**Background**

We supply teaching kits to schools and hobby shops. Our customers ask for a small robot car that avoids obstacles, which pupils of about twelve and up build, wire and adjust on a classroom floor. They must be able to see how it works, and teachers must be able to keep it running for years.

**Goals**

- It drives by itself, tells an obstacle on its left from one on its right, and stops or turns away before touching it.
- Pupils can set the sensing distance, up to at least 250 mm against white card.
- It reaches at least 0.4 m/s on a level floor and climbs a 5° ramp.
- It runs for two hours on one charge.
- Signal wires are in plain view and can be changed without soldering.
- One switch cuts all power to the car's circuits.

**Constraints**

- Volume: 3,000 kits a year.
- Cost: at most 30 euros for all parts, cells included.
- Size: no more than 180 mm long, 180 mm wide and 220 mm high, wiring included, to fit our storage trays.
- Mass: no more than 500 g. It carries no payload.
- Supply: 7.4 V nominal, with a running draw of no more than 5.4 W.
- Charging: our existing charger gives 8.4 V at 0.5 A through a 3.5 × 1.35 mm barrel plug, centre plus. The cells stay in the car while charging.
- Blocked wheels must do no harm: the motors switch off within 1 s.
- Pupils press the switch with up to 20 N. Nothing may shift or crack.
- Use: dry rooms, 10 to 35 °C, smooth floors.
- Assembly and repair need only hand tools and a soldering iron.

**Design reasoning**

**What the floor, the ramp and the lesson ask for**

I budget 440 g. On a 5° ramp, with rolling resistance taken as 5 % of the weight, the car needs 4.3 N × (0.087 + 0.05) = 0.59 N. On wheels of 32.5 mm radius that is 0.0096 N m each. Reaching 0.59 m/s in 0.5 s takes another 0.0084 N m, so each wheel needs about 0.018 N m.

Two hours at 5.4 W take 10.8 Wh. Stopping from 0.59 m/s over 0.5 s takes 0.15 m, so the sensors must react well before that.

**Two driven wheels, a castor and two levels**

Steering by the difference between two driven wheels needs no steering gear. Four driven wheels would add two gearmotors to the cost and scrub in every turn. A free castor in front completes the support.

The battery box and five boards cover about 9,900 mm² when laid flat. One deck could hold them within the size limit, but the car would be longer or wider and need more room to turn. I use two decks of 88 × 80 mm. The lower one carries the drive and battery, the upper one the boards that pupils work on.

The box is 25 mm high on 3 mm pads. Spacers of 30 mm leave 2 mm above it; 25 mm ones would not fit. There are three spacers, because the regulator's heat sink fills the right rear corner.

**The castor sets the height, a capacitor the track**

A bought 30 mm castor stands 37.5 mm high, which puts the lower deck's underside there. An N20 gearmotor, 10 mm high, lies against that underside with its axle 5 mm below, which calls for 65 mm wheels. A common plastic gearmotor 22 mm high would raise the deck by 6 mm on the same wheels and need a packer on the castor.

The regulator board stands on edge beside the battery box, and its tall capacitor reaches 50.4 mm from the car's middle. With a 10 mm shaft the tyre's inner face would be at 43.5 mm and hit it. The 25 mm shaft puts the tyre at 58.5 mm, 8 mm clear, with a track of 138 mm.

**What the gearmotor gives, and what its shaft pays**

The 100:1 gearmotor is rated at 220 rpm and stalls at 0.09 N m on 6 V. The bridge leaves it 4.75 V, which gives 174 rpm free and 0.07 N m stalled. I allow 0.02 N m steadily, just above the need. Free speed is π × 0.065 × 174 / 60 = 0.59 m/s, and rolling on the level costs about 5 % of it.

The long shaft has its price. Half the car's weight, 2.2 N, acts 26.8 mm outside the bush. That is 59 N mm, or under 40 MPa even in a 2.5 mm round shaft. The shaft's inner bearing takes about 15 N on 2 × 0.8 mm, or 9 MPa. That it lasts for years isn't shown; an endurance run under the car's weight must settle it before release.

**Holding a gearmotor from below**

Using the two M1.6 holes in the gearbox's face would need an upright plate outside it. Instead, an ABS saddle presses the gearmotor against the deck. Its ears stop 0.2 mm short, so the screws squeeze the gearmotor first. A rib between the gearbox's plates and a step behind them hold it endways. The same moulding serves both sides, which saves a mould.

**Wheels that push on**

The hub is white ABS, with a D socket that takes 11 mm of shaft. Three small ribs are crushed by 0.08 mm each. I estimate 45 N to push it on or pull it off, to be tested. A hollow natural rubber tyre is stretched 4 % over the rim, and a raised band keeps its beads apart.

**A battery that stays in the car**

Two protected 18650 cells of 2.2 Ah hold 16.3 Wh, enough for 3.0 hours at 5.4 W. The smaller 14500 size, at about 0.8 Ah, would last 1.1 hours. The ABS box overhangs the deck by 11 mm at each end, so the switch in front and the charging socket behind are easy to reach. Shoulders beside the contacts keep a reversed cell from connecting.

**Five volts for everything**

Fed straight from the cells, the 6 V motors would see up to 8.4 V and slow as the charge falls. A step-down regulator therefore supplies everything at 5 V. Fuses of 1.5 A, the first one resettable, sit before and behind it.

Each motor has a MOSFET bridge rated 4 A against a 0.53 A stall. The controller measures their current and switches both off when either draws over 0.34 A for 0.5 s.

**Eyes and open wiring**

A bumper would have to touch the obstacle, and a single fixed ultrasonic sensor cannot tell left from right. Two infrared switches can, each with a trimmer for its range. They stand 31 mm to each side and look 4° inward.

Single jumpers arch openly between pin headers. The four motor leads go down behind the decks and through one cable tie under the lower deck. A knot inside the box's floor relieves each battery lead.

The driver board stands on one post. Its second hole lies over the battery box, where a washer and nut need 4.5 mm and find 2 mm.

**Where the 30 euros go**

Gearmotors, castor, switch, socket and spacers are bought. The decks are laser-cut from 5 mm acrylic: a moulded chassis would need a large tool, while flat plates need none and can be changed freely. The small holes are drilled, and three in the upper deck are tapped for the board screws.

Brackets, hubs, case and lid repay moulds at 3,000 to 6,000 a year. They get draft, and the brackets and lid need no slides. The tyre is pressed round a loose core ring. The pads are die-cut foam tape.

**Putting it together, and opening it again**

1. Gearmotors with their leads, brackets, rear spacer and cable tie go on the lower deck, then the castor and front spacers.
2. The battery box is fitted out, with the regulator screwed to its side, and stuck down. Cells and lid follow.
3. The upper deck goes on with the driver already bolted to it, then the controller and sensors.
4. Jumpers and wheels come last.

Charging needs no tools. Changing cells takes longer. The sensor boards come off first, because they overlap the heads of the front deck screws, and the six leads between the decks are released from their terminals. Then three screws free the upper deck and the lid unsnaps.

**Check against the brief**

The model below still lacks three changes: to the sensors and the heat sink, as asked for in this list, and a second post for the driver board. All three hold up its release.

- Avoiding obstacles: not yet met for low obstacles and for thin posts in line with a tyre; otherwise to be tested. From the lens, stopping takes 0.15 m plus the 13 mm by which the castor can lead it.
- Sensing to 250 mm: to be tested; I estimate 300 mm. The tyres reach 79.5 mm from the middle, so a thin post in line with one may go unseen. The lenses look out 84 mm above the floor, so low obstacles may be missed too. The sensors must sit lower and cover the car's full width; their places and angles have to be found by trial with posts and low blocks, and a third sensor may be needed.
- Speed: met by calculation, about 0.56 m/s.
- 5° ramp: met by calculation, 0.0096 N m for a steady climb and 0.018 N m with acceleration, against 0.02 steadily and 0.07 stalled.
- Two hours: met by calculation, 3.0 hours.
- Visible wiring without soldering: met.
- One switch for all circuits: met. The charging socket stays joined to the cells.
- Size: met. Length is 130 mm, or about 145 with the wires; width is 159 mm; the wire arches reach about 195 mm.
- Mass: met by estimate, 440 g.
- Supply: 7.4 V met. Draw is 0.8 A × 5 V plus 0.7 W of loss, or 4.7 W; to be measured.
- Charger, with cells in place: met. The 3.5 × 1.35 mm socket is wired centre plus and rated 1 A against 0.5 A.
- Blocked wheels: 0.5 s by design; to be tested.
- 20 N on the switch: the pads under the box see 0.018 MPa in shear. The one behind the switch, 80 mm² in area, is squeezed by 0.25 MPa and gives by less than its 0.5 mm. The box's end wall sees about 12 MPa at its root, with 20 N × 7 mm on a strip 23 mm wide and 1.75 mm thick. ABS yields at about 40 MPa, which also covers the notch at the inner corner. Met by calculation; the tape is to be tested.
- Room temperature: the heat sink runs about 30 K over the room, so near 65 °C on the hottest day. It works, but is too hot to touch, so this is not yet met. A heat sink of 20 K/W must replace it: 0.7 W × 20 K/W is 14 K, so near 49 °C, but room for it beside the battery box has to be found.
- Hand tools and iron: met. Glue would keep a worn switch on the battery box, so a pad of double-sided foam tape that peels off holds it. A push presses the switch against the wall, and the tape's hold is to be tested with that of the other pads.
- Running for years: open until the gearmotors' endurance run; they unscrew for replacement.
- Cost: not costed, so all parts must be priced for 3,000 kits against the 30 euros before release. Flat decks, a shared bracket and bought drive parts serve it.

Some weak spots stay open. Changing cells means taking off both sensors and a deck, which the buyer has yet to agree to. The castor hangs on its two rear bolts; even the car's full 4.3 N on it pulls them with under 3 N. The upper deck's right rear corner is unsupported, so its bending under a pupil's hand has to be worked out. The driver board can turn on its single post and needs a second one, screwed into a tapped hole in the deck. The hub's grip will vary with the moulding; the pull-off test must set the height of its ribs.

design.py (build123d, millimetres) builds the pieces and their assembly, and ends with product, the parts list, where each made piece names the folder of its shop programs. Its other words: bodies: what moves as one, the first standing still; joins: how the copies of a body hold; joints: a tree, each at 0 in the pose drawn; holds_by: the pair that keeps a setting, or hand, or load; flexible: thin and springy; stops: copies that meet at the end of a range; couples: gears, screws, belts and cables; rolls: how it runs on the floor; cables: drawn only; order: each copy with the way it comes from, and how far; show: about six seconds of the product at work; along: threaded on before the wire is fixed; in_place: wound, tied or threaded where it sits; yearly: how many are made in a year; spec: the ratings, loads, sizes and flows of such a product; drives: what moves each axis. Part 1 of 2:

FILE: design.py
"""Obstacle-avoiding robot car: two decks, two geared wheels, a castor and two infrared switches."""
from math import acos, cos, pi, radians, sin, sqrt, tan

from build123d import *

# x is forward, y the car's left; the origin lies on the floor under the middle of the axle.

UP = (Align.CENTER, Align.CENTER, Align.MIN)
DOWN = (Align.CENTER, Align.CENTER, Align.MAX)
SIDES = (-1, 1)  # right, left
ENDS = (-1, 1)  # rear, front
DRAFT, SHUT_OFF = 0.6, 3  # degrees; the second where a mould's halves meet along an edge

# Fasteners. Screws that bear on acrylic are tightened to 0.12 N m, which gives 200 N
M3, M3_CLEAR, M2_5, M2_5_CLEAR = 3, 3.2, 2.5, 2.7
NUT_AF, NUT_HEX, NUT_H = 5.5, 2.4, 4
SMALL_NUT_AF, SMALL_NUT_H = 5, 2  # ISO 4032 M2.5
WASHER_D, WASHER_T = 7, 0.5
BUTTON_HEADS = {M3: (5.7, 1.65, 2), M2_5: (4.7, 1.4, 1.5)}  # ISO 7380: diameter, height, key

# Wheels
WHEEL_D, TYRE_W, TRACK = 65, 21, 138
AXLE_Z = WHEEL_D / 2
SHOULDER_R, CROWN_DROP = 2, 0.2
TYRE_WALL, BEAD_GRIP = 2.4, 1.8  # hollow tyre, stretched over the rim
TREAD_PITCHES, SIPE_W, SIPE_DEPTH, MIDDLE_ROW_W, SIPE_SLANT = 60, 0.6, 0.6, 7.5, 4
GROOVE_L = 2.4  # each dash of the two broken grooves
RIBBED_D, RIBBED_W, NOTCH_W = 57, 20.2, 1.5  # the ribbed band on each sidewall
RIM_D, RIM_W, RIM_WALL = 45, 19.4, 1.4
BAND_D, BAND_W = 47.2, 15.6  # raised band between the tyre's beads
SPOKE_PAIRS, SPOKE_W, SPOKE_SPLAY = 5, 3, 10
SPOKE_BACK, SPOKE_FACE, NAVE_D, STUD_PCD = 2.5, 5.5, 17.4, 12
SOCKET_D, SOCKET_DEPTH, SOCKET_PLAY, GUSSET_H = 7, 11, 0.04, 4
GRIP_RIB_W, GRIP_RIB_L, GRIP_RAMP, GRIP = 0.5, 3, 1.5, 0.08  # the shaft crushes three round ribs, which centre the wheel and keep it on: about 45 N on and off
SPOKE_TURN = 88

# Bought N20 gearmotor: z along its shaft from the gearbox's outer face, y up
GEARBOX_Y, GEARBOX_W, GEARBOX_H, GEARBOX_L = 41.5, 12, 10, 9
PLATE_T, MIDDLE_PLATE_Z, PILLAR_D = 0.8, -3.7, 1.7
PILLARS = [(5, side * 4) for side in SIDES]
SHAFT_D, SHAFT_FLAT, SHAFT_L, BUSH_D, BUSH_H = 3, 2.5, 25, 4, 0.7  # the N20's D shaft, long pattern
FACE_THREAD, FACE_PITCH = 1.6, 9  # the N20's two tapped holes, unused

# Its greased steel gears: four stages of 38/12 give 100.6
MODULE, PRESSURE_ANGLE, BACKLASH, SHIFT = 0.14, 20, 0.02, 0.3
PINION_TEETH, WHEEL_TEETH = 12, 38
GEAR_CENTRES, PIN_ANGLE = MODULE * (PINION_TEETH + WHEEL_TEETH) / 2, 30
UPPER_PIN, LOWER_PIN = [(-GEAR_CENTRES * cos(radians(PIN_ANGLE)), side * GEAR_CENTRES * sin(radians(PIN_ANGLE))) for side in (1, -1)]
PIN_D, HEEL_D, RUN_PLAY, END_PLAY, GEAR_FACE = 1, 2, 0.04, 0.05, 1.1
FIRST_Z, SECOND_Z, THIRD_Z = [PLATE_T - GEARBOX_L + END_PLAY + k * (GEAR_FACE + END_PLAY) for k in range(3)]
OUTPUT_Z, GEARS_TOP = MIDDLE_PLATE_Z + END_PLAY, -PLATE_T - END_PLAY

# Its motor
MOTOR_CAN_L, MOTOR_CAP_L, MOTOR_WALL = 13.8, 1.2, 0.6
MOTOR_BOSS_D, MOTOR_BOSS_H, MOTOR_SHAFT_D = 4, 0.7, 1
MOTOR_TAG_X, MOTOR_TAG_L = 4, 3
ARMATURE_D, ARMATURE_L, COMMUTATOR_D = 7.6, 7, 1.8
MOTOR_L = MOTOR_CAN_L + MOTOR_CAP_L

# Motor bracket, alike on both sides: in the gearmotor's coordinates, with the deck above it
BRACKET_WALL, BRACKET_FRONT, BRACKET_L, BRACKET_PLAY = 1.6, -4.3, 14, 0.1
CLAMP_GAP = 0.2  # between its ears and the deck, so that the screws squeeze the gearmotor
EAR_X, EAR_W, EAR_T, EAR_SEAT = 10.5, 8.2, 3.6, 2
KEY_X, KEY_SIZE = 2, (3, 1.2, 1.2)  # stands between the gearbox's plates
EAR_Z = BRACKET_FRONT - EAR_W / 2
BRACKET_SPOTS = [(end * EAR_X, side * (GEARBOX_Y + EAR_Z)) for side in SIDES for end in (1, -1)]

# Decks
DECK_L, DECK_W, DECK_T, DECK_R = 88, 80, 5, 4
DECK_REAR, DECK_GAP = -15, 30
LOWER_Z = AXLE_Z + GEARBOX_H / 2
LOWER_TOP = LOWER_Z + DECK_T
UPPER_Z = LOWER_TOP + DECK_GAP
UPPER_TOP = UPPER_Z + DECK_T
DECK_HOLE, SMALL_HOLE = 3.6, 2.9
SPACER_D, SPACER_THREAD, POST_H, SLEEVE_D = 7, 9, 12, 5
SPACERS = [(35, side * 28) for side in SIDES]
REAR_SPACER, REAR_SPACER_D = BRACKET_SPOTS[-1], 6  # stands on the left bracket's rear screw
TIE_X, TIE_PITCH, TIE_W, TIE_T, TIE_HEAD = -9, 11, 2.5, 1, (4.7, 5, 3.6)  # holds the motors' leads under the lower deck

# Castor: z up, with 0 at the top of its plate
CASTOR_X, TRAIL, CASTOR_D, CASTOR_W = 70, 12, 30, 13
CASTOR_PLATE, CASTOR_HOLES, CASTOR_SHEET = (32, 41), (22, 35), 1
CASTOR_AXLE_Z, CASTOR_AXLE_D = CASTOR_D / 2 - LOWER_Z, 4
CROWN_TOP, FORK_R, FORK_W = -3.5, 11.5, 17
BALLS, BALL_D, RACE_D, KING_D = 16, 3, 18, 4
RACE_Z = (CROWN_TOP - CASTOR_SHEET) / 2
CASTOR_SCREWS = [(CASTOR_X - CASTOR_HOLES[0] / 2, side * CASTOR_HOLES[1] / 2) for side in SIDES]

# Battery box: origin in the middle of its underside
BOX_L, BOX_W, BOX_H, BOX_WALL, BOX_R, BOX_X = 110, 44, 25, 1.5, 1, 29
SKIRT_Z, SEAM_GAP = 0.3, 0.25  # the lid's skirts reach down past the floor
WINDOW_W, WINDOW_Z, WINDOW_H, BARB = 12, 19.3, 2.7, 0.7
LEAD_HOLE, LEAD_HOLES = 3.5, [(-46, side * 13.5) for side in SIDES]  # in the floor, for the minus and the plus lead
BUTTON_Z, BUTTON_D, BUTTON_H, BUTTON_CAP_D, BUTTON_TRAVEL, BUTTON_TAG = 8.5, 13, 4.5, 7.2, 1.5, 11

# Inside the box
CELL_D, CELL_L, CELL_Y, CELL_Z = 18.4, 68.5, 10.5, 12.2  # two 18650 cells with their protection boards
RIB_T, RAIL_GAP, CELL_HEADROOM = 1.2, 7, 0.6  # a cell of 18.8 fits too
CURB_H, INSIDE_R, ROOT_R = 6, 0.8, 0.6
CLIP_T, CLIP_W, CLIP_GAP, CLIP_R, CLIP_LONG, CLIP_SHORT, CLIP_HOLE, CLIP_HOLE_DROP = 0.4, 10, 1.4, 0.4, 10, 7, 1.6, 4.5
CLIP_FACE, CLIP_PLAY = CLIP_GAP / 2 + CLIP_T, 0.3
SHOULDER_H = 0.6  # before a contact's face: a cell's button reaches past it, its flat end does not
SPRING_D, SPRING_WIRE, SPRING_COILS, SPRING_FREE, SPRING_L = 7, 0.6, 5, 15.5, 7
BAY_L, FRONT_PARTITION, PARTITION_H = CELL_L + SPRING_L, 48.5, CELL_Z + CLIP_LONG / 2
BAY_X = FRONT_PARTITION - CLIP_FACE - BAY_L / 2
PARTITIONS = {end: BAY_X + end * (BAY_L / 2 + CLIP_FACE) for end in ENDS}
MARK_SIZE, MARK_FROM_END = (4, 1, 0.4), 10  # plus and minus signs on the floor
LUG_W, LUG_L, LUG_H, BACKING_H, BOARD_PILOT = 4.4, 6.3, 6, 14.5, 1.7  # for the regulator board and its tapping screws

# Charging socket for a 3.5 x 1.35 barrel plug, in the box's rear end
JACK_Z, JACK_NECK, JACK_FLATS, JACK_L, JACK_FLANGE, JACK_NUT, JACK_NUT_Z = 10.5, 8, 7.3, 12, (10.2, 1.5), (10, 2), -2
JACK_MOUTH, JACK_DEPTH, JACK_PIN, JACK_TAG, JACK_TAG_PITCH = 3.9, 9, 1.3, (1.6, 0.3, 5), 2.6
JACK_PANEL = BOX_WALL + (BOX_H - JACK_Z + JACK_NUT[0] / 2) * tan(radians(DRAFT))

# Double-sided foam pads: length, width, thickness. Those under a board lie on its bare underside, clear of all solder joints
BOX_PAD, BOARD_PAD, BUTTON_PAD, PAD_R = (26, 12, 3), (9, 7, 2), (9, 9, 0.5), 1
BOX_Z = LOWER_TOP + BOX_PAD[2]
BOX_PADS = [(x, side * 15.5) for x in (1, 42) for side in SIDES]
CONTROLLER_PADS, SENSOR_PAD_X = [(-3, -16.5), (10.5, -16.5), (7, 11.5)], 10  # from each board's middle

# Leaded parts: their pins and the drill for them. After soldering, all leads are cropped 0.8 under the board
BOARD_T, PITCH, TAIL = 1.6, 2.54, 2.4
PIN_SIDE, PIN_OUT, BAR_H, BENT_Z = 0.64, 6, 2.5, 5.2
PLUG_SIDE, PLUG_L, PIN_SEAT = 2.5, 14, PIN_SIDE - 0.03  # sockets and header bars grip their pins
TERMINAL_PITCH, TERMINAL_FRONT, TERMINAL_BACK, TERMINAL_H = 5, 4, 3.6, 10
CLAMP_FLOOR, CLAMP_MOUTH, CLAMP_TOP, CLAMP_SCREW_D, CLAMP_SCREW_L = 2.2, 2, 6.5, 2.5, 4.5
DIP_ROWS, DIP_PINS = 7.62, 9
TAB_BACK, TAB_T, TAB_HOLE_Z, LEG_PITCH, LEG_STAGGER = 2.7, 1.3, 16.5, 1.7, 3.7  # TO-220 with five legs
LENS_X, LENS_Z = 3.8, 2.6

# Heat sink: x from its screw, y up from the face that carries the regulator
SINK_W, SINK_L, SINK_FLOOR, FIN_T, FIN_H, FOOT_D, FOOT_PIN = 15, 22, 2, 1.3, 5.5, 2.6, 1.2
SINK_FEET = [(side * SINK_W / 2, -SINK_FLOOR / 2) for side in SIDES]


def row(count, pitch=PITCH, y=0):
    return [((k - (count - 1) / 2) * pitch, y) for k in range(count)]


def double_row(count):
    return [(x, side * PITCH / 2) for x, _ in row(count) for side in SIDES]


TERMINAL = (row(2, TERMINAL_PITCH), 1.3)
DIP_18 = (row(DIP_PINS, y=-DIP_ROWS / 2) + row(DIP_PINS, y=DIP_ROWS / 2)[::-1], 0.8)
TO_220 = ([(x, -LEG_STAGGER * (k % 2 == 0)) for k, (x, _) in enumerate(row(5, LEG_PITCH))], 1.1)
SINK_PINS = (SINK_FEET, 1.5)
SMALL_CAN, LARGE_CAN, TALL_CAN = [(row(2, pitch), 0.8) for pitch in (2, 3.5, 5)]
TRIMMER = ([(-PITCH, 0), (0, PITCH), (PITCH, 0)], 0.8)
LENS = ([(0, -PITCH / 2), (0, PITCH / 2)], 0.9)
HEADER_3, HEADER_6, HEADER_7, HEADER_8 = [(row(count), 1) for count in (3, 6, 7, 8)]
HEADER_2X3, HEADER_2X4 = [(double_row(count), 1) for count in (3, 4)]

# Boards: size, place on the car, and each leaded part's pattern, place and angle
CONTROLLER_SIZE, CONTROLLER_AT = (43, 43), (-6.5, -19.5)
CONTROLLER_HOLES = [(-17.5, -17.5), (17.5, -17.5), (-1, 6.5)]  # the last takes its screw
CONTROLLER_PARTS = {"J1": (TERMINAL, (-14, -7), 0), "U1": (DIP_18, (9, -8), 0), "J2": (HEADER_8, (6.5, 0.5), 0),
                    "J3": (HEADER_7, (6, 16.5), 0), "J4": (HEADER_2X3, (-17, 12.5), 90), "C1": (SMALL_CAN, (16, 8), 0)}
DRIVER_SIZE, DRIVER_AT = (33, 24), (14, 18)
DRIVER_PARTS = {"J1": (HEADER_6, (13.5, 0), 90), "J2": (TERMINAL, (-12.5, -5), -90), "J3": (TERMINAL, (-12.5, 5), -90)}
DRIVER_HOLES = [(8.5, side * 7.5) for side in SIDES]
POST_AT = (DRIVER_AT[0] + DRIVER_HOLES[1][0], DRIVER_AT[1] + DRIVER_HOLES[1][1])
SENSOR_SIZE, SENSOR_AT, SENSOR_TOE_IN = (36, 15), (55.5, 31), 4
SENSOR_PARTS = {"J1": (HEADER_3, (-15.5, 0), 90), "RV1": (TRIMMER, (1.5, -3), 0), "D1": (LENS, (16.2, 3.3), 0), "Q1": (LENS, (16.2, -3.3), 0)}
SENSOR_HOLES = [(-9.5, 0)]
REGULATOR_SIZE, REGULATOR_AT, SINK_AT = (57, 23), (-0.5, -23.8, 56), (-8.5, -5.5)
REGULATOR_PARTS = {"J1": (TERMINAL, (24, -2), 90), "J2": (TERMINAL, (-24, 1.5), -90), "J3": (HEADER_2X4, (-8, 7.5), 0), "HS1": (SINK_PINS, SINK_AT, 0),
                   "U1": (TO_220, (SINK_AT[0], SINK_AT[1] + TAB_BACK), 180), "C1": (TALL_CAN, (7, -5.7), 90), "C2": (LARGE_CAN, (5.5, 4), 0)}
REGULATOR_HOLES, REGULATOR_HOLE_D = [(-20.5, -7), (15.5, -7)], 2.4  # a screw beside each terminal
BOARD_LUGS = [(REGULATOR_AT[0] + x - BOX_X, REGULATOR_AT[1], REGULATOR_AT[2] + y - BOX_Z) for x, y in REGULATOR_HOLES]

# Boards on the upper deck, and the tapped holes of their screws
CONTROLLER = Location((*CONTROLLER_AT, UPPER_TOP + BOARD_PAD[2]))
SENSORS = [Location((SENSOR_AT[0], side * SENSOR_AT[1], UPPER_TOP + BOARD_PAD[2]), (0, 0, -side * SENSOR_TOE_IN)) for side in SIDES]
BOARD_SCREWS = [tuple(place.position)[:2] for place in (CONTROLLER * Pos(*CONTROLLER_HOLES[-1]), *(sensor * Pos(*SENSOR_HOLES[0]) for sensor in SENSORS))]

# Wires
JUMPER_D, LEAD_D = 1.3, 1.2
SPLICE_D, SPLICE_L, SPLICE_AT = 3, 12, (49, -25.7)


# ---------------------------------------------------------------- chassis

def deck_outline():
    with BuildSketch() as outline:
        with Locations((DECK_REAR + DECK_L / 2, 0)):
            RectangleRounded(DECK_L, DECK_W, DECK_R)
    return outline.sketch


def make_lower_deck():
    with BuildPart() as deck:
        with BuildSketch():
            add(deck_outline())
            with Locations(*SPACERS, *CASTOR_SCREWS, *[(TIE_X, side * TIE_PITCH / 2) for side in SIDES]):
                Circle(DECK_HOLE / 2, mode=Mode.SUBTRACT)
            with Locations(*BRACKET_SPOTS):
                Circle(SMALL_HOLE / 2, mode=Mode.SUBTRACT)
        extrude(amount=DECK_T)
    return deck.part


def make_upper_deck():
    with BuildPart() as deck:
        with BuildSketch():
            add(deck_outline())
            with Locations(*SPACERS, POST_AT):
                Circle(DECK_HOLE / 2, mode=Mode.SUBTRACT)
            with Locations(REAR_SPACER):
                Circle(SMALL_HOLE / 2, mode=Mode.SUBTRACT)
            with Locations(*BOARD_SCREWS):  # tapped M2.5
                Circle(M2_5 / 2, mode=Mode.SUBTRACT)
        extrude(amount=DECK_T)
    return deck.part


def round_spacer(diameter, length, bore):
    with BuildPart() as spacer:
        Cylinder(diameter / 2, length, align=UP)
        chamfer(spacer.edges().filter_by(GeomType.CIRCLE), 0.2)
        Hole(bore / 2)
    return spacer.part


def make_spacer():
    return round_spacer(SPACER_D, DECK_GAP, M3)  # tapped at both ends


def make_rear_spacer():
    return round_spacer(REAR_SPACER_D, DECK_GAP, M2_5)  # tapped at both ends


def make_driver_post():
    return round_spacer(SPACER_D, POST_H, M3_CLEAR)  # one screw passes through board, post and deck


def make_board_sleeve():
    return round_spacer(SLEEVE_D, BOARD_PAD[2], M2_5_CLEAR)


BRACKET_TOP, BRACKET_SOLE = GEARBOX_H / 2 - CLAMP_GAP, -GEARBOX_H / 2 - BRACKET_WALL
BRACKET_FACE = Plane((0, BRACKET_TOP, BRACKET_FRONT), x_dir=(1, 0, 0), z_dir=(0, -1, 0))  # toward the deck; its y lies along the shaft


def bracket_envelope():
    """Between the bracket's two leaning ends."""
    with BuildPart() as envelope:
        with BuildSketch(BRACKET_FACE):
            Rectangle(4 * EAR_X, BRACKET_L, align=(Align.CENTER, Align.MAX))
        extrude(amount=BRACKET_TOP - BRACKET_SOLE, taper=SHUT_OFF)
    return envelope.part


def make_motor_bracket():
    half, floor, slope = (GEARBOX_W + BRACKET_PLAY) / 2, -GEARBOX_H / 2, tan(radians(DRAFT))
    with BuildPart() as bracket:
        with BuildSketch(BRACKET_FACE):
            Rectangle(2 * (half + BRACKET_WALL + GEARBOX_H * slope), BRACKET_L, align=(Align.CENTER, Align.MAX))
        extrude(amount=BRACKET_TOP - BRACKET_SOLE, taper=DRAFT)
        with BuildSketch(BRACKET_FACE):  # ears
            with Locations((0, -EAR_W / 2)):
                SlotCenterToCenter(2 * EAR_X, EAR_W)
        extrude(amount=EAR_T, taper=DRAFT)
        add(bracket_envelope(), mode=Mode.INTERSECT)
        with BuildSketch(Plane.XY.offset(-GEARBOX_L - BRACKET_PLAY / 2)) as pocket:  # for the N20's gearbox, 12 x 10
            with Locations((0, BRACKET_TOP)):
                Trapezoid(2 * (half + (BRACKET_TOP - floor) * slope), BRACKET_TOP - floor, 90 - DRAFT, rotation=180, align=(Align.CENTER, Align.MIN))
        extrude(amount=GEARBOX_L, mode=Mode.SUBTRACT)
        with BuildSketch() as cradle:  # for its can; the step stops the gearbox as the wheel is pushed on
            add(pocket.sketch_local)
            fillet(cradle.vertices().group_by(Axis.Y)[0], 2.5)
        extrude(amount=-2 * BRACKET_L, mode=Mode.SUBTRACT)
        with Locations((KEY_X, floor, PLATE_T - GEARBOX_L + BRACKET_PLAY / 2)):
            Box(*KEY_SIZE, align=(Align.CENTER, Align.MIN, Align.MIN))
        with BuildSketch(BRACKET_FACE.offset(EAR_SEAT - CLAMP_GAP)):  # traps for the nuts
            with Locations((-EAR_X, -EAR_W / 2), (EAR_X, -EAR_W / 2)):
                RegularPolygon(SMALL_NUT_AF / 2 + 0.05, 6, major_radius=False, rotation=30)
        extrude(amount=EAR_T, mode=Mode.SUBTRACT)
        with Locations(BRACKET_FACE), Locations((-EAR_X, -EAR_W / 2), (EAR_X, -EAR_W / 2)):
            Cylinder(SMALL_HOLE / 2, EAR_T, align=UP, mode=Mode.SUBTRACT)
    return bracket.part


def make_cable_tie():  # through two holes of the lower deck and round four leads; z = 0 is the deck's underside
    inside = TIE_PITCH / 2 - sqrt(DECK_HOLE ** 2 - TIE_W ** 2) / 2
    with BuildPart() as tie:
        with BuildSketch(Plane.YZ) as loop:
            Polygon((inside, DECK_T), (-inside, DECK_T), (-inside, 0), (-2 * LEAD_D, -LEAD_D), (2 * LEAD_D, -LEAD_D), (inside, 0), align=None)
            bundle = loop.sketch_local
            offset(amount=TIE_T)
            add(bundle, mode=Mode.SUBTRACT)
        extrude(amount=TIE_W / 2, both=True)
        with Locations((0, 0, -LEAD_D)):
            Box(*TIE_HEAD, align=DOWN)
    return tie.part


def foam_pad(length, width, thickness):
    with BuildPart() as pad:
        with BuildSketch():
            RectangleRounded(length, width, PAD_R)
        extrude(amount=thickness)
    return pad.part


def make_box_pad():
    return foam_pad(*BOX_PAD)


def make_board_pad():
    return foam_pad(*BOARD_PAD)


def make_button_pad():  # between the switch and the battery box
    return foam_pad(*BUTTON_PAD)


# ---------------------------------------------------------------- wheel (z along the axle, outward)

SOCKET_MOUTH = GEARBOX_Y + SHAFT_L - SOCKET_DEPTH - TRACK / 2


def d_section(play=0.0):
    """The N20's shaft, with its flat toward +x."""
    with BuildSketch() as section:
        Circle((SHAFT_D + play) / 2)
        with Locations((SHAFT_FLAT - SHAFT_D / 2 + play / 2, 0)):
            Rectangle(SHAFT_D, 2 * SHAFT_D, align=(Align.MIN, Align.CENTER), mode=Mode.SUBTRACT)
    return section.sketch


def make_wheel_hub():
    rim, band, bore, flat = RIM_D / 2, BAND_D / 2, RIM_D / 2 - RIM_WALL, SHAFT_FLAT - SHAFT_D / 2
    with BuildPart() as spoke:
        with BuildSketch(Plane((5, 1.2, SPOKE_BACK), x_dir=(-sin(radians(SPOKE_SPLAY)), cos(radians(SPOKE_SPLAY)), 0),
                               z_dir=(cos(radians(SPOKE_SPLAY)), sin(radians(SPOKE_SPLAY)), 0))) as section:
            Trapezoid(SPOKE_W, SPOKE_FACE - SPOKE_BACK - 0.2, 84, align=(Align.CENTER, Align.MIN))
            fillet(section.vertices().group_by(Axis.Y)[-1], 0.8)
        extrude(amount=bore - 5.5)
    with BuildPart() as rib:  # ties the socket to a pair of spokes
        with BuildSketch(Plane.XY.offset(SPOKE_BACK)):
            Rectangle(NAVE_D / 2 - 0.5, 1.4, align=(Align.MIN, Align.CENTER))
        with BuildSketch(Plane.XY.offset(SPOKE_BACK - GUSSET_H)):
            Rectangle(SOCKET_D / 2, 1.1, align=(Align.MIN, Align.CENTER))
        loft()
    with BuildPart() as hub:
        with BuildSketch(Plane.XZ) as section:
            Polygon((bore + 0.1, -RIM_W / 2), (rim, -RIM_W / 2), (rim, -BAND_W / 2), (band - 0.1, 0.6 - BAND_W / 2), (band, 0), (band - 0.1, BAND_W / 2 - 0.6),
                    (rim, BAND_W / 2), (rim, RIM_W / 2), (bore, RIM_W / 2), (bore - 0.3, SPOKE_FACE), (bore - 1.6, SPOKE_FACE), (bore - 1.8, SPOKE_BACK),
                    (bore - 0.1, SPOKE_BACK), align=None)  # rim
            fillet(section.vertices().group_by(Axis.Y)[-1], 0.5)
            Polygon((0, SOCKET_MOUTH), (SOCKET_D / 2, SOCKET_MOUTH), (SOCKET_D / 2 + 0.2, SPOKE_BACK), (NAVE_D / 2, SPOKE_BACK),
                    (NAVE_D / 2 - 0.5, SPOKE_FACE), (0, SPOKE_FACE), align=None)  # socket and nave
        revolve(axis=Axis.Z)
        with PolarLocations(0, SPOKE_PAIRS):
            add(spoke.part)
            add(spoke.part.mirror(Plane.XZ))
            add(rib.part)
        with Locations((0, 0, SPOKE_FACE)):
            Cone(3.8, 3.5, 1.2, align=UP)  # centre cap
            with PolarLocations(STUD_PCD / 2, SPOKE_PAIRS):
                Cone(1.1, 0.8, 0.9, align=UP)  # mock wheel studs
        fillet(hub.faces().sort_by(Axis.Z).filter_by_position(Axis.Z, SPOKE_FACE + 1.1, SPOKE_FACE + 1.3).filter_by(Plane.XY).edges(), 0.9)
        with BuildSketch(Plane.XY.offset(SOCKET_MOUTH)):  # for the N20's 3 mm D shaft
            add(d_section(SOCKET_PLAY))
        extrude(amount=SOCKET_DEPTH, mode=Mode.SUBTRACT)
        chamfer(hub.faces().sort_by(Axis.Z)[0].inner_wires()[0].edges(), 0.4)
        with Locations((0, 0, SOCKET_MOUTH + SOCKET_DEPTH)):  # core; its step stops the shaft
            Cone(0.9, 0.8, SPOKE_BACK + 1.5 - SOCKET_MOUTH - SOCKET_DEPTH, align=UP, mode=Mode.SUBTRACT)
        for angle, face in ((0, flat), (120, SHAFT_D / 2), (240, SHAFT_D / 2)):  # grip ribs, each with a ramp toward the mouth
            with Locations(Rot(0, 0, angle) * Pos(face - GRIP + GRIP_RIB_W / 2, 0, SOCKET_MOUTH + SOCKET_DEPTH - GRIP_RIB_L)):
                Cylinder(GRIP_RIB_W / 2, GRIP_RIB_L, align=UP)
                Cone(0, GRIP_RIB_W / 2, GRIP_RAMP, align=DOWN)
    return hub.part


def make_tyre():
    tread, bead, side, ribbed, band = WHEEL_D / 2, (RIM_D - BEAD_GRIP) / 2, TYRE_W / 2, RIBBED_D / 2, RIBBED_W / 2
    edge, inner, lip, stagger = tread - CROWN_DROP, side - TYRE_WALL, RIM_W / 2 + 0.1, 180 / TREAD_PITCHES
    with BuildPart() as shoulder_cut:  # a shoulder row's sipe, which widens to a notch between two ribs of the sidewall
        with BuildSketch(Plane.XZ):
            with Locations((ribbed - 0.2, band - SHOULDER_R)):
                Rectangle(3 * SHOULDER_R, 2 * SHOULDER_R, align=Align.MIN)
            RectangleRounded(2 * (edge - SIPE_DEPTH), RIBBED_W - 2 * SIPE_DEPTH, SHOULDER_R - SIPE_DEPTH, mode=Mode.SUBTRACT)
        extrude(amount=NOTCH_W / 2, both=True)
        with Locations((edge - SIPE_DEPTH, 0, MIDDLE_ROW_W / 2)):
            Box(2 * SIPE_DEPTH, SIPE_W, band - SHOULDER_R - MIDDLE_ROW_W / 2, align=(Align.MIN, Align.CENTER, Align.MIN))
    with BuildPart() as middle_cut:  # a sipe of the middle row, with a dash of groove at each end that leads to a shoulder's sipe
        with BuildSketch(Plane.YZ.offset(tread - SIPE_DEPTH)):
            Rectangle(SIPE_W, MIDDLE_ROW_W, rotation=-SIPE_SLANT)
            with Locations(*[(way * (GROOVE_L / 2 - SIPE_W / 3), way * MIDDLE_ROW_W / 2) for way in SIDES]):
                Rectangle(GROOVE_L, SIPE_W)
        extrude(amount=2 * SIPE_DEPTH)
    with BuildPart() as tyre:
        with BuildSketch(Plane.XZ):
            with BuildLine():
                Polyline((tread - TYRE_WALL, 0), (tread - TYRE_WALL, inner - 1.6), (tread - TYRE_WALL - 1.6, inner), (bead + 2.6, inner),
                         (bead + 1.1, BAND_W / 2), (bead, BAND_W / 2), (bead, lip))
                ThreePointArc((bead, lip), ((bead + ribbed) / 2, side), (ribbed - 0.5, lip))  # smooth sidewall
                Polyline((ribbed - 0.5, lip), (ribbed, lip), (ribbed + 0.2, band), (edge - SHOULDER_R, band))
                RadiusArc((edge - SHOULDER_R, band), (edge, band - SHOULDER_R), SHOULDER_R)
                TangentArc((tread, 0), (edge, band - SHOULDER_R), tangent=(0, 1))  # crown
                mirror(about=Plane.XZ)
            make_face()
        revolve(axis=Axis.Z)
        with PolarLocations(0, TREAD_PITCHES, start_angle=stagger):
            add([shoulder_cut.part, shoulder_cut.part.mirror(Plane.XY)], mode=Mode.SUBTRACT)
        with PolarLocations(0, TREAD_PITCHES):
            add(middle_cut.part, mode=Mode.SUBTRACT)
    return tyre.part


# ---------------------------------------------------------------- gearmotor, bought complete

def involute(angle):
    return tan(angle) - angle


def spur(teeth, shift, start_angle):
    """The section of an involute gear, with a tooth at start_angle."""
    pressure, pitch = radians(PRESSURE_ANGLE), MODULE * teeth / 2
    base, tip, root = pitch * cos(pressure), pitch + MODULE * (1 + shift), pitch - MODULE * (1.25 - shift)
    foot = max(base, root)

    def flank(radius, side):
        half = (pi / 2 + 2 * shift * tan(pressure)) / teeth - BACKLASH / 4 / pitch + involute(pressure) - involute(acos(min(base / radius, 1)))
        return radius * cos(half), side * radius * sin(half)

    with BuildSketch() as tooth:
        with BuildLine():
            for side in SIDES:
                ThreePointArc(*[flank(radius, side) for radius in (foot, (foot + tip) / 2, tip)])
            Line(flank(tip, -1), flank(tip, 1))
            Polyline(flank(foot, -1), flank(root - MODULE / 2, -1), flank(root - MODULE / 2, 1), flank(foot, 1))
        make_face()
    with BuildSketch() as gear:
        Circle(root)
        with PolarLocations(0, teeth, start_angle=start_angle):
            add(tooth.sketch)
    return gear.sketch


def pinion_section():
    return spur(PINION_TEETH, SHIFT, 0)


def wheel_section(gap_angle=0):
    return spur(WHEEL_TEETH, -SHIFT, gap_angle + 180 / WHEEL_TEETH)


def make_gearbox_frame():
    """Three brass plates, riveted to two pillars, and the output shaft's bush."""
    with BuildPart() as frame:
        with Locations(*[(0, 0, z) for z in (0, MIDDLE_PLATE_Z, PLATE_T - GEARBOX_L)]):
            Box(GEARBOX_W, GEARBOX_H, PLATE_T, align=DOWN)
        with Locations(*PILLARS):
            Cylinder(PILLAR_D / 2, GEARBOX_L, align=DOWN)
        Cylinder(BUSH_D / 2, BUSH_H, align=UP)
        Cylinder((SHAFT_D + RUN_PLAY) / 2, 4 * PLATE_T, mode=Mode.SUBTRACT)
        with GridLocations(FACE_PITCH, 0, 2, 1):
            Cylinder(FACE_THREAD / 2, PLATE_T, align=DOWN, mode=Mode.SUBTRACT)
        with Locations(UPPER_PIN, LOWER_PIN):
            Cylinder(PIN_D / 2, GEARBOX_L, align=DOWN, mode=Mode.SUBTRACT)
        for at, z, diameter in (((0, 0), MIDDLE_PLATE_Z, HEEL_D + RUN_PLAY), (UPPER_PIN, MIDDLE_PLATE_Z, MODULE * (PINION_TEETH + 6)), ((0, 0), PLATE_T - GEARBOX_L, MOTOR_BOSS_D)):
            with Locations((*at, z)):  # bearing of the shaft's heel, way for the last pinion, seat of the motor
                Cylinder(diameter / 2, PLATE_T, align=DOWN, mode=Mode.SUBTRACT)
    return frame.part


def make_gear_pin():
    with BuildPart() as pin:
        Cylinder(PIN_D / 2, GEARBOX_L, align=DOWN)
        chamfer(pin.edges().filter_by(GeomType.CIRCLE), 0.1)
    return pin.part


def make_motor_pinion():
    with BuildPart() as pinion:
        extrude(pinion_section(), amount=GEAR_FACE - END_PLAY)
        Hole(MOTOR_SHAFT_D / 2)
    return pinion.part


def compound_gear(length):
    with BuildPart() as gear:
        extrude(wheel_section(), amount=GEAR_FACE)
        extrude(pinion_section(), amount=length)
        Hole((PIN_D + RUN_PLAY) / 2)
    return gear.part


def make_first_gear():
    return compound_gear(THIRD_Z - END_PLAY - FIRST_Z)


def make_second_gear():
    return compound_gear(MIDDLE_PLATE_Z - PLATE_T - END_PLAY - SECOND_Z)


def make_third_gear():
    return compound_gear(GEARS_TOP - THIRD_Z)


def make_output_gear():
    with BuildPart() as gear:
        extrude(wheel_section(180 - PIN_ANGLE - SPOKE_TURN), amount=GEARS_TOP - OUTPUT_Z)
        Cylinder(HEEL_D / 2, PLATE_T, align=DOWN)  # runs in the middle plate
        Cylinder(SHAFT_D / 2, BUSH_H + 1 - OUTPUT_Z, align=UP)  # runs in the bush
        extrude(d_section(), amount=SHAFT_L - OUTPUT_Z)
        chamfer(gear.faces().sort_by(Axis.Z)[-1].edges(), 0.3)
    return gear.part


def flatted(diameter, across):
    with BuildSketch() as section:
        Circle(diameter / 2)
        Rectangle(2 * diameter, across, mode=Mode.INTERSECT)
    return section.sketch


def make_motor_can():
    with BuildPart() as can:
        extrude(flatted(GEARBOX_W, GEARBOX_H), amount=-MOTOR_CAN_L)
        fillet(can.faces().sort_by(Axis.Z)[-1].edges(), 0.5)
        Cylinder(MOTOR_BOSS_D / 2, MOTOR_BOSS_H, align=UP)
        with BuildSketch(Plane.XY.offset(-MOTOR_WALL)):
            add(flatted(GEARBOX_W - 2 * MOTOR_WALL, GEARBOX_H - 2 * MOTOR_WALL))
        extrude(amount=-MOTOR_CAN_L, mode=Mode.SUBTRACT)
        Hole((MOTOR_SHAFT_D + RUN_PLAY) / 2)
    return can.part


def make_motor_magnets():
    with BuildPart() as magnets:
        with BuildSketch(Plane.XY.offset(-MOTOR_CAN_L / 2)):
            add(flatted(GEARBOX_W - 2 * MOTOR_WALL, ARMATURE_D - 1))
            Circle(ARMATURE_D / 2 + 0.25, mode=Mode.SUBTRACT)
        extrude(amount=ARMATURE_L / 2 + 0.5, both=True)
    return magnets.part


def make_motor_cap():
    with BuildPart() as cap:
        with BuildSketch(Plane.XY.offset(-MOTOR_CAN_L)):
            add(flatted(GEARBOX_W - 0.2, GEARBOX_H - 0.2))
        extrude(amount=-MOTOR_CAP_L)
        with Locations((0, 0, -MOTOR_L)):
            Cylinder(2.5, 1, align=DOWN)  # rear bearing
            Cylinder((MOTOR_SHAFT_D + RUN_PLAY) / 2, MOTOR_CAP_L, align=UP, mode=Mode.SUBTRACT)
    return cap.part


def make_motor_tags():
    with BuildPart() as tags:
        with Locations(*[(side * MOTOR_TAG_X, 0, -MOTOR_L) for side in SIDES]):
            Box(0.4, 1.8, MOTOR_TAG_L, align=DOWN)
    return tags.part


def make_motor_rotor():
    tip = GEARBOX_L + FIRST_Z + GEAR_FACE - END_PLAY
    with BuildPart() as rotor:
        with Locations((0, 0, tip)):
            Cylinder(MOTOR_SHAFT_D / 2, tip + MOTOR_L - END_PLAY, align=DOWN)
        with BuildSketch(Plane.XY.offset(-MOTOR_CAN_L / 2)):  # three poles
            Circle(ARMATURE_D / 2)
            with PolarLocations(ARMATURE_D / 2, 3):
                Rectangle(2, 0.9, mode=Mode.SUBTRACT)
        extrude(amount=ARMATURE_L / 2, both=True)
        with Locations((0, 0, -MOTOR_CAN_L / 2)):  # windings
            Cylinder(ARMATURE_D / 2 - 1, ARMATURE_L + 2.5)
        with Locations((0, 0, -MOTOR_WALL - 2 * END_PLAY)):  # thrust collar in front, commutator behind
            Cylinder(COMMUTATOR_D / 2, MOTOR_CAN_L - MOTOR_WALL - 4 * END_PLAY, align=DOWN)
    return rotor.part


# ---------------------------------------------------------------- castor, 30 mm wheel

def make_castor_plate():
    with BuildPart() as plate:
        with BuildSketch():
            RectangleRounded(*CASTOR_PLATE, 3.5)
            with GridLocations(*CASTOR_HOLES, 2, 2):
                Circle(1.7, mode=Mode.SUBTRACT)
        extrude(amount=-CASTOR_SHEET)
        Cone(5.6, 7.6, -CROWN_TOP - 0.3, align=DOWN)  # dish for the king rivet
        Cone(4.8, 6.2, -CROWN_TOP - 0.3 - CASTOR_SHEET, align=DOWN, mode=Mode.SUBTRACT)
        Hole(KING_D / 2)
        with Locations((0, 0, RACE_Z)):  # upper race
            Torus(RACE_D / 2, BALL_D / 2, mode=Mode.SUBTRACT)
    return plate.part


def make_castor_king_rivet():
    with BuildPart() as rivet:
        with Locations((0, 0, CROWN_TOP + 0.3 + CASTOR_SHEET)):
            Cone(4, 3, 1.4, align=UP)
            Cylinder(KING_D / 2, 2 * CASTOR_SHEET + 0.4, align=DOWN)
        with Locations((0, 0, CROWN_TOP - CASTOR_SHEET - 0.1)):
            Cone(3, 4.5, 1.4, align=DOWN)
    return rivet.part


def make_castor_ball():
    with BuildPart() as ball:
        Sphere(BALL_D / 2)
    return ball.part


def fork_plan(inset):
    with BuildSketch() as plan:
        Circle(FORK_R - inset)
        with Locations((TRAIL, 0)):
            Rectangle(CASTOR_D, FORK_W - 2 * inset)
        fillet(plan.vertices().filter_by_position(Axis.X, 0, TRAIL), 4 + inset)
    return plan.sketch


def make_castor_fork():
    with BuildPart() as fork:
        with BuildSketch(Plane.XY.offset(CROWN_TOP)):
            add(fork_plan(0))
        extrude(amount=-LOWER_Z)
        with BuildSketch(Plane.XY.offset(CROWN_TOP - CASTOR_SHEET)):
            add(fork_plan(CASTOR_SHEET))
        extrude(amount=-LOWER_Z, mode=Mode.SUBTRACT)
        with BuildSketch(Plane.XZ) as leg:
            Polygon((-FORK_R - 1, 0), (-FORK_R - 1, -11), (-4, -17.5), (2.5, -21.5), (TRAIL - 2, CASTOR_AXLE_Z - 8), (TRAIL + 8.5, CASTOR_AXLE_Z - 4),
                    (FORK_R + 0.5, -7), (FORK_R + 0.5, 0), align=None)
            fillet(leg.vertices().sort_by(Axis.Y)[:1] + leg.vertices().sort_by(Axis.X)[-1:], 5.5)
        extrude(amount=FORK_R + 1, both=True, mode=Mode.INTERSECT)
        with Locations((0, 0, CROWN_TOP)):  # lower race with its lip
            Cone(FORK_R - 0.2, FORK_R - 0.4, 1.8, align=UP)
            Cylinder(RACE_D / 2, 2, align=UP, mode=Mode.SUBTRACT)
        with Locations((0, 0, RACE_Z)):
            Torus(RACE_D / 2, BALL_D / 2, mode=Mode.SUBTRACT)
        Hole(KING_D / 2 + 0.1)
        with Locations((TRAIL, 0, CASTOR_AXLE_Z)):
            Cylinder(CASTOR_AXLE_D / 2, 2 * FORK_W, rotation=(90, 0, 0), mode=Mode.SUBTRACT)
    return fork.part


def make_castor_axle():
    with BuildPart() as axle:
        with BuildSketch(Plane.XZ) as section:  # a rivet with both ends rolled over
            Polygon((0, 0), (CASTOR_AXLE_D / 2, 0), (CASTOR_AXLE_D / 2, FORK_W / 2), (4.4, FORK_W / 2), (4.4, FORK_W / 2 + 1.3),
                    (2.7, FORK_W / 2 + 1.3), (1.6, FORK_W / 2 + 0.4), (0, FORK_W / 2 + 0.2), align=None)
            fillet(section.vertices().group_by(Axis.Y)[-1], 0.8)
        revolve(axis=Axis.Z)
        mirror(about=Plane.XY)
    return axle.part


def make_castor_wheel():
    with BuildPart() as wheel:
        Cylinder(CASTOR_D / 2, CASTOR_W)
        fillet(wheel.edges().filter_by(GeomType.CIRCLE), 3)
        with Locations((0, 0, CASTOR_W / 2), Location((0, 0, -CASTOR_W / 2), (180, 0, 0))):
            Cone(10, 10.8, 3.5, align=DOWN, mode=Mode.SUBTRACT)
        Cylinder(4, FORK_W - 2 * CASTOR_SHEET - 0.4)
        Hole(CASTOR_AXLE_D / 2 + 0.1)
    return wheel.part


# ---------------------------------------------------------------- battery box

BUTTON_FACE = Plane((BOX_L / 2, 0, BUTTON_Z), x_dir=(0, 1, 0), z_dir=(1, 0, 0))
JACK_FACE = Plane((-BOX_L / 2, 0, JACK_Z), x_dir=(0, 0, 1), z_dir=(-1, 0, 0))
LID_L = BOX_L - 2 * BOX_WALL - 2 * SEAM_GAP
CATCH_Z, CATCH_W, LIP_Z = WINDOW_Z + WINDOW_H - 0.2, WINDOW_W - 0.6, WINDOW_Z + 0.2
FLOOR_W = BOX_W - 2 * BOX_WALL - 2 * SEAM_GAP
PARTITION_W = FLOOR_W - 2 * RIB_T - 0.4
FLOOR, CEILING = Plane.XY.offset(BOX_WALL), Plane((0, 0, BOX_H - BOX_WALL), x_dir=(1, 0, 0), z_dir=(0, 0, -1))


def rib(length, thickness, height, root=ROOT_R):
    """Lies along y and stands on z = 0, with draft and rounded roots; thickness is at its tip."""
    foot = thickness / 2 + height * tan(radians(DRAFT))
    with BuildPart() as blade:
        with BuildSketch(Plane.XZ) as section:
            Trapezoid(2 * foot, height, 90 - DRAFT, align=(Align.CENTER, Align.MIN))
            Rectangle(2 * (foot + root) + 0.2, 0.5, align=(Align.CENTER, Align.MAX))
            fillet(section.vertices().filter_by_position(Axis.Y, 0, 0).filter_by_position(Axis.X, -foot - 0.01, foot + 0.01), root)
        extrude(amount=length / 2, both=True)
        with BuildSketch(Plane.XY.offset(-0.5)):
            Rectangle(BOX_W, length)
        extrude(amount=height + 0.5, taper=DRAFT, mode=Mode.INTERSECT)
    return blade.part


def skirt_outline(gap=0.0):
    """The lid from the side, with a gap at each end: below the catches its ends lean in."""
    top, bottom = LID_L / 2 + gap, LID_L / 2 + gap - CATCH_Z * tan(radians(SHUT_OFF))
    with BuildSketch(Plane.XZ) as outline:
        Polygon((-bottom, 0), (bottom, 0), (top, CATCH_Z), (top, BOX_H + 1), (-top, BOX_H + 1), (-top, CATCH_Z), align=None)
    return outline.sketch


def partition():
    """Carries two contacts, each between two shoulders."""
    with BuildPart() as wall:
        add(rib(PARTITION_W + 1, CLIP_GAP, PARTITION_H - BOX_WALL, INSIDE_R))
        fillet(wall.edges().group_by(Axis.Z)[-1].filter_by(Axis.Y), CLIP_R + 0.1)
        with BuildSketch():
            with Locations((0, -CELL_Y), (0, CELL_Y)), GridLocations(0, CLIP_W + CLIP_PLAY + RIB_T, 1, 2):
                Rectangle(CLIP_FACE + SHOULDER_H + (CELL_Z - BOX_WALL) * tan(radians(DRAFT)), RIB_T + 0.2, align=(Align.MIN, Align.CENTER))
        extrude(amount=PARTITION_H - BOX_WALL - 1, taper=DRAFT)
    return wall.part


def board_lug():
    """Reaches out under the lid's skirt and takes a screw of the regulator board, with a post that backs the board. The origin is under the board's back.."""
    lean = BOARD_LUGS[0][2] * tan(radians(DRAFT))
    with BuildPart() as lug:
        for width, length, height in ((LUG_W, LUG_L, LUG_H), (2 * RIB_T, BOX_WALL, BACKING_H)):
            with BuildSketch():
                with Locations((0, -lean)):
                    Rectangle(width, length, align=(Align.CENTER, Align.MIN))
            extrude(amount=height, taper=DRAFT)
    return lug.part


def case_room():
    """Between the end walls and the curbs."""
    with BuildPart() as room:
        with BuildSketch(Plane.XY.offset(BOX_H)):
            Rectangle(BOX_L - 2 * BOX_WALL, FLOOR_W - 2 * RIB_T + 2 * (BOX_H - CURB_H) * tan(radians(DRAFT)))
        extrude(amount=BOX_WALL - BOX_H, taper=DRAFT)
        fillet(room.edges().filter_by(lambda edge: edge.center().Z < BOX_H - 1), INSIDE_R)
    return room.part


def moulded_case():
    """A floor with two end walls; the lid forms the top and both sides."""
    with BuildPart() as opening:  # for the lid: over the curbs, and beside them down past the floor
        with BuildSketch(Plane.YZ):
            Rectangle(2 * BOX_W, BOX_H, align=(Align.CENTER, Align.MIN))
            Trapezoid(FLOOR_W, CURB_H, 90 - DRAFT, align=(Align.CENTER, Align.MIN), mode=Mode.SUBTRACT)
        extrude(amount=BOX_L, both=True)
        extrude(skirt_outline(SEAM_GAP), amount=BOX_W, both=True, mode=Mode.INTERSECT)
    with BuildPart() as case:
        with BuildSketch(Plane.YZ):
            Trapezoid(BOX_W, BOX_H, 90 - DRAFT, align=(Align.CENTER, Align.MIN))
        extrude(amount=BOX_L / 2, both=True)
        fillet(case.edges().filter_by(lambda edge: edge.center().Z > 1), BOX_R)
        add([case_room(), opening.part], mode=Mode.SUBTRACT)
        with Locations(*[(end * BOX_L / 2, 0, WINDOW_Z) for end in ENDS]):  # windows for the lid's catches
            Box(4 * BOX_WALL, WINDOW_W, WINDOW_H, align=UP, mode=Mode.SUBTRACT)
        with BuildSketch(JACK_FACE):  # the socket's flats keep it from turning
            add(flatted(JACK_NECK + 0.2, JACK_FLATS + 0.2))
        extrude(amount=-2 * BOX_WALL, mode=Mode.SUBTRACT)
        with Locations(*LEAD_HOLES):
            Cylinder(LEAD_HOLE / 2, BOX_WALL, align=UP, mode=Mode.SUBTRACT)
        with Locations(FLOOR):
            with Locations((PARTITIONS[-1], 0), Location((PARTITIONS[1], 0), 180)):
                add(partition())
            with Locations(Location((BAY_X, 0), 90)):  # a divider ties the partitions together against the springs
                add(rib(PARTITIONS[1] - PARTITIONS[-1], BOX_WALL - 0.1, CELL_Z, INSIDE_R))
            with Locations(*[Location((BAY_X, side * CELL_Y), 90) for side in SIDES]), GridLocations(RAIL_GAP + RIB_T, 0, 2, 1):  # each cell lies on two rails
                add(rib(CELL_L, RIB_T, CELL_Z - sqrt(CELL_D ** 2 - RAIL_GAP ** 2) / 2 - BOX_WALL))
        for end in ENDS:  # polarity: the right cell's plus is in front, the left one's behind
            with Locations((BAY_X + end * (BAY_L / 2 - MARK_FROM_END), 0, BOX_WALL)):
                with Locations((0, -CELL_Y), (0, CELL_Y), Location((0, -end * CELL_Y), 90)):
                    Box(*MARK_SIZE, align=UP)
        with Locations(*[(x, y) for x, y, _ in BOARD_LUGS]):
            add(board_lug())
    return case.part


def make_battery_case():
    with BuildPart() as case:
        add(moulded_case())
        with Locations(*BOARD_LUGS):  # drilled pilots
            Cylinder(BOARD_PILOT / 2, 2 * LUG_L + 1, rotation=(90, 0, 0), mode=Mode.SUBTRACT)
    return case.part


def lug_notches():
    """Where the lugs pass under the lid's right skirt."""
    rear, front = [x for x, _, _ in BOARD_LUGS]
    width = LUG_W + 4 * SEAM_GAP + 2 * LUG_H * tan(radians(SHUT_OFF))
    with BuildPart() as notches:
        with BuildSketch(Plane.XZ.offset(CELL_Y)):
            with Locations((rear - LUG_W, 0), (rear, 0), (front, 0)):
                Trapezoid(width, LUG_H + 2 * SEAM_GAP, 90 - SHUT_OFF, align=(Align.CENTER, Align.MIN))
        extrude(amount=BOX_W)
    return notches.part


def lid_room():
    """Under the lid: shut at each end by a lip."""
    with BuildPart() as room:
        with BuildSketch():
            Rectangle(LID_L - 2 * RIB_T, BOX_W - 2 * BOX_WALL)
        extrude(amount=BOX_H - BOX_WALL, taper=DRAFT)
        fillet(room.edges().filter_by(lambda edge: edge.center().Z > 1), INSIDE_R)
        with BuildSketch(Plane.YZ) as section:
            Trapezoid(BOX_W - 2 * BOX_WALL, LIP_Z, 90 - DRAFT, align=(Align.CENTER, Align.MIN))
            fillet(section.vertices().group_by(Axis.Y)[-1], INSIDE_R)
        extrude(amount=BOX_L, both=True)
    return room.part


def make_battery_lid():
    end, tip, ceiling = LID_L / 2 - 0.15, BOX_L / 2 - BOX_WALL + BARB, BOX_H - BOX_WALL
    with BuildPart() as lid:
        with BuildSketch(Plane.YZ) as section:
            Trapezoid(BOX_W, BOX_H, 90 - DRAFT, align=(Align.CENTER, Align.MIN))
            fillet(section.vertices().group_by(Axis.Y)[-1], BOX_R)
            Rectangle(2 * BOX_W, 2 * SKIRT_Z, mode=Mode.SUBTRACT)
        extrude(amount=BOX_L / 2, both=True)
        extrude(skirt_outline(), amount=BOX_W, both=True, mode=Mode.INTERSECT)
        add([lid_room(), lug_notches()], mode=Mode.SUBTRACT)
        with BuildSketch(Plane.XZ):  # a barb on each lip
            Polygon((end, LIP_Z), (tip, CATCH_Z - 0.5), (tip, CATCH_Z), (end, CATCH_Z), align=None)
            mirror(about=Plane.YZ)
        extrude(amount=CATCH_W / 2, both=True)
        with Locations(CEILING):
            with Locations(*[(BAY_X + way * BAY_L / 4, 0) for way in ENDS]):  # ribs over the cells
                add(rib(2 * CELL_Y + 8, RIB_T, ceiling - CELL_Z - CELL_D / 2 - CELL_HEADROOM))
            with Locations(*[(x, 0) for x in PARTITIONS.values()]):  # the lid rests with these on the partitions
                add(rib(PARTITION_W - 1, RIB_T - 0.1, ceiling - PARTITION_H))
        with Locations(*[(x, side * CELL_Y, PARTITION_H) for x in PARTITIONS.values() for side in SIDES]):  # they bridge the contacts
            Box(2 * RIB_T, CLIP_W + 1, CLIP_T + 0.2, align=UP, mode=Mode.SUBTRACT)
    return lid.part


def channel(gap, thickness, radius, legs, width):
    """A strip bent to a U. Its web lies inside on x = 0, its legs point to +x at -z and +z."""
    with BuildPart() as strip:
        with BuildSketch(Plane.XZ):
            with Locations((-thickness, 0)):
                RectangleRounded(3 * max(legs), gap + 2 * thickness, radius + thickness, align=(Align.MIN, Align.CENTER))
            RectangleRounded(3 * max(legs), gap, radius, align=(Align.MIN, Align.CENTER), mode=Mode.SUBTRACT)
            for leg, half in zip(legs, (Align.MAX, Align.MIN)):
                with Locations((leg, 0)):
                    Rectangle(3 * max(legs), gap, align=(Align.MIN, half), mode=Mode.SUBTRACT)
        extrude(amount=width / 2, both=True)
    return strip.part


def make_contact_clip():
    with BuildPart() as clip:
        add(channel(CLIP_GAP, CLIP_T, CLIP_R, (CLIP_LONG, CLIP_SHORT), CLIP_W))
        with Locations((CLIP_HOLE_DROP, 0, 0)):  # eye for the lead
            Cylinder(CLIP_HOLE / 2, 2, align=UP, mode=Mode.SUBTRACT)
    return clip.part

def make_contact_spring():  # 1 N/mm: 8.5 N on a protected cell's minus end, 5 N on a cell of 65 mm
    with BuildPart() as spring:
        Cylinder(SPRING_D / 2, SPRING_L, align=UP)
        Hole(SPRING_D / 2 - SPRING_WIRE)
    return spring.part


def make_cell():  # 18650
    with BuildPart() as cell:
        Cylinder(CELL_D / 2, CELL_L - 1.2, align=UP)
        chamfer(cell.edges().filter_by(GeomType.CIRCLE), 0.4)
        Cylinder(3.3, CELL_L, align=UP)
    return cell.part


def make_jack_body():
    with BuildPart() as body:
        extrude(flatted(JACK_NECK, JACK_FLATS), amount=-JACK_L)
        Cylinder(JACK_FLANGE[0] / 2, JACK_FLANGE[1], align=UP)
        chamfer(body.edges().group_by(Axis.Z)[-1], 0.5)
        with Locations((0, 0, JACK_FLANGE[1])):
            Cylinder(JACK_MOUTH / 2, JACK_DEPTH, align=DOWN, mode=Mode.SUBTRACT)
    return body.part


def make_jack_metal():  # centre pin; tags of the sleeve, the pin and the unused switch
    with BuildPart() as metal:
        with Locations((0, 0, JACK_FLANGE[1] - JACK_DEPTH)):
            Cylinder(JACK_PIN / 2, JACK_DEPTH - 1, align=UP)
        fillet(metal.edges().group_by(Axis.Z)[-1], 0.4)
        with Locations((0, 0, -JACK_L)), GridLocations(0, JACK_TAG_PITCH, 1, 3):
            Box(*JACK_TAG, align=DOWN)
            with Locations((0, 0, -0.65 * JACK_TAG[2])):  # eye for the lead
                Cylinder(0.45, 2, rotation=(90, 0, 0), mode=Mode.SUBTRACT)
    return metal.part


def make_jack_nut():
    with BuildPart() as nut:
        with BuildSketch(Plane.XY.offset(JACK_NUT_Z)):
            RegularPolygon(JACK_NUT[0] / 2, 6, major_radius=False, rotation=30)
            Circle(JACK_NECK / 2 + 0.02, mode=Mode.SUBTRACT)
        extrude(amount=-JACK_NUT[1])
    return nut.part


def make_splice_sleeve():
    """Shrunk over the joint in the minus lead."""
    with BuildPart() as sleeve:
        Cylinder(SPLICE_D / 2, SPLICE_L)
        fillet(sleeve.edges().filter_by(GeomType.CIRCLE), 0.7)
        Hole(LEAD_D / 2)
    return sleeve.part


def make_button_body():
    with BuildPart() as body:
        Cylinder(BUTTON_D / 2, BUTTON_H, align=UP)
        fillet(body.edges().group_by(Axis.Z)[-1], 0.6)
        Cylinder(BUTTON_CAP_D / 2 + 1, BUTTON_H + 2.5, align=UP)
        with Locations((0, 0, 1)):  # chamber of the plunger's collar
            Cylinder(BUTTON_CAP_D / 2 + 0.8, BUTTON_TRAVEL + 1, align=UP, mode=Mode.SUBTRACT)
            Cylinder(BUTTON_CAP_D / 2 + 0.1, 2 * BUTTON_H, align=UP, mode=Mode.SUBTRACT)
    return body.part


def make_button_cap():
    with BuildPart() as cap:
        with Locations((0, 0, 1 + BUTTON_TRAVEL)):
            Cylinder(BUTTON_CAP_D / 2, BUTTON_H + 2, align=UP)
            fillet(cap.edges().group_by(Axis.Z)[-1], 0.7)
            Cylinder(BUTTON_CAP_D / 2 + 0.7, 1, align=UP)
    return cap.part


def make_button_tags():
    with BuildPart() as tags:
        with BuildSketch(Plane.XY.offset(BUTTON_H / 2)):
            SlotOverall(2 * BUTTON_TAG, 3.4)
            Circle(BUTTON_D / 2, mode=Mode.SUBTRACT)
            with GridLocations(2 * BUTTON_TAG - 3.4, 0, 2, 1):
                Circle(0.7, mode=Mode.SUBTRACT)
        extrude(amount=0.3)
    return tags.part


# ---------------------------------------------------------------- boards and their leaded parts (z = 0 is the board's top for a part)

def seat(parts, reference):
    _, (x, y), angle = parts[reference]
    return Location((x, y, BOARD_T), (0, 0, angle))


def board(size, parts, holes, hole_d=M3_CLEAR):
    with BuildPart() as bare:
        with BuildSketch():
            Rectangle(*size)
            for (pins, drill), at, angle in parts.values():
                with Locations(Location(at, angle)), Locations(*pins):
                    Circle(drill / 2, mode=Mode.SUBTRACT)
            with Locations(*holes):
                Circle(hole_d / 2, mode=Mode.SUBTRACT)
        extrude(amount=BOARD_T)
    return bare.part


def make_controller_board():
    return board(CONTROLLER_SIZE, CONTROLLER_PARTS, CONTROLLER_HOLES)


def make_driver_board():
    return board(DRIVER_SIZE, DRIVER_PARTS, DRIVER_HOLES)


def make_sensor_board():
    return board(SENSOR_SIZE, SENSOR_PARTS, SENSOR_HOLES)


def make_regulator_board():
    return board(REGULATOR_SIZE, REGULATOR_PARTS, REGULATOR_HOLES, REGULATOR_HOLE_D)


def make_heat_sink():
    with BuildPart() as sink:
        with BuildSketch() as section:
            Rectangle(SINK_W, SINK_FLOOR, align=(Align.CENTER, Align.MAX))
            with GridLocations(SINK_W, 0, 2, 1):
                Rectangle(FIN_T, 2 * FIN_H)
            with Locations(*SINK_FEET):
                Circle(FOOT_D / 2)
            fillet(section.vertices().group_by(Axis.Y)[0] + section.vertices().group_by(Axis.Y)[-1], 0.5)
        extrude(amount=SINK_L)
        with Locations((0, 0, TAB_HOLE_Z)):
            Cylinder(M3_CLEAR / 2, 3 * SINK_FLOOR, rotation=(90, 0, 0), mode=Mode.SUBTRACT)
    return sink.part


def make_heat_sink_pins():  # soldered into the board
    with BuildPart() as pins:
        with Locations(*SINK_FEET):
            Cylinder(FOOT_PIN / 2, TAIL, align=DOWN)
    return pins.part


def make_header_bar(pattern):
    with BuildPart() as bar:
        with BuildSketch():
            with Locations(*pattern[0]):
                RectangleRounded(PITCH + 0.02, PITCH + 0.02, 0.4)
                Rectangle(PIN_SEAT, PIN_SEAT, mode=Mode.SUBTRACT)
        extrude(amount=BAR_H)
    return bar.part


def make_header_pins(pattern):
    with BuildPart() as pins:
        with Locations(*[(x, y, -TAIL) for x, y in pattern[0]]):
            Box(PIN_SIDE, PIN_SIDE, TAIL + BAR_H + PIN_OUT, align=UP)
    return pins.part


def make_bent_pins():
    with BuildPart() as pins:
        with Locations(*[(x, y, BENT_Z + PIN_SIDE / 2) for x, y in HEADER_3[0]]):
            Box(PIN_SIDE, PIN_SIDE, TAIL + BENT_Z + PIN_SIDE / 2, align=DOWN)
            Box(PIN_SIDE, PIN_OUT + 1.5, PIN_SIDE, align=(Align.CENTER, Align.MIN, Align.MAX))
    return pins.part


def jumper_housing():
    with BuildPart() as housing:
        Box(PLUG_SIDE, PLUG_SIDE, PLUG_L, align=UP)
        with Locations((0, 0, PLUG_L)):
            Cylinder(JUMPER_D / 2 + 0.15, 5, align=DOWN, mode=Mode.SUBTRACT)
        with Locations((0, -PLUG_SIDE / 2, PLUG_L / 2 - 1)):  # window of the contact's latch
            Box(1.4, 0.6, 3, mode=Mode.SUBTRACT)
    return housing.part


def make_jumper_socket():
    with BuildPart() as socket:
        add(jumper_housing())
        Box(PIN_SEAT, PIN_SEAT, PIN_OUT + 0.5, align=UP, mode=Mode.SUBTRACT)
    return socket.part


def make_jumper_plug():
    with BuildPart() as plug:
        add(jumper_housing())
        Box(PIN_SIDE, PIN_SIDE, PIN_OUT, align=DOWN)
    return plug.part
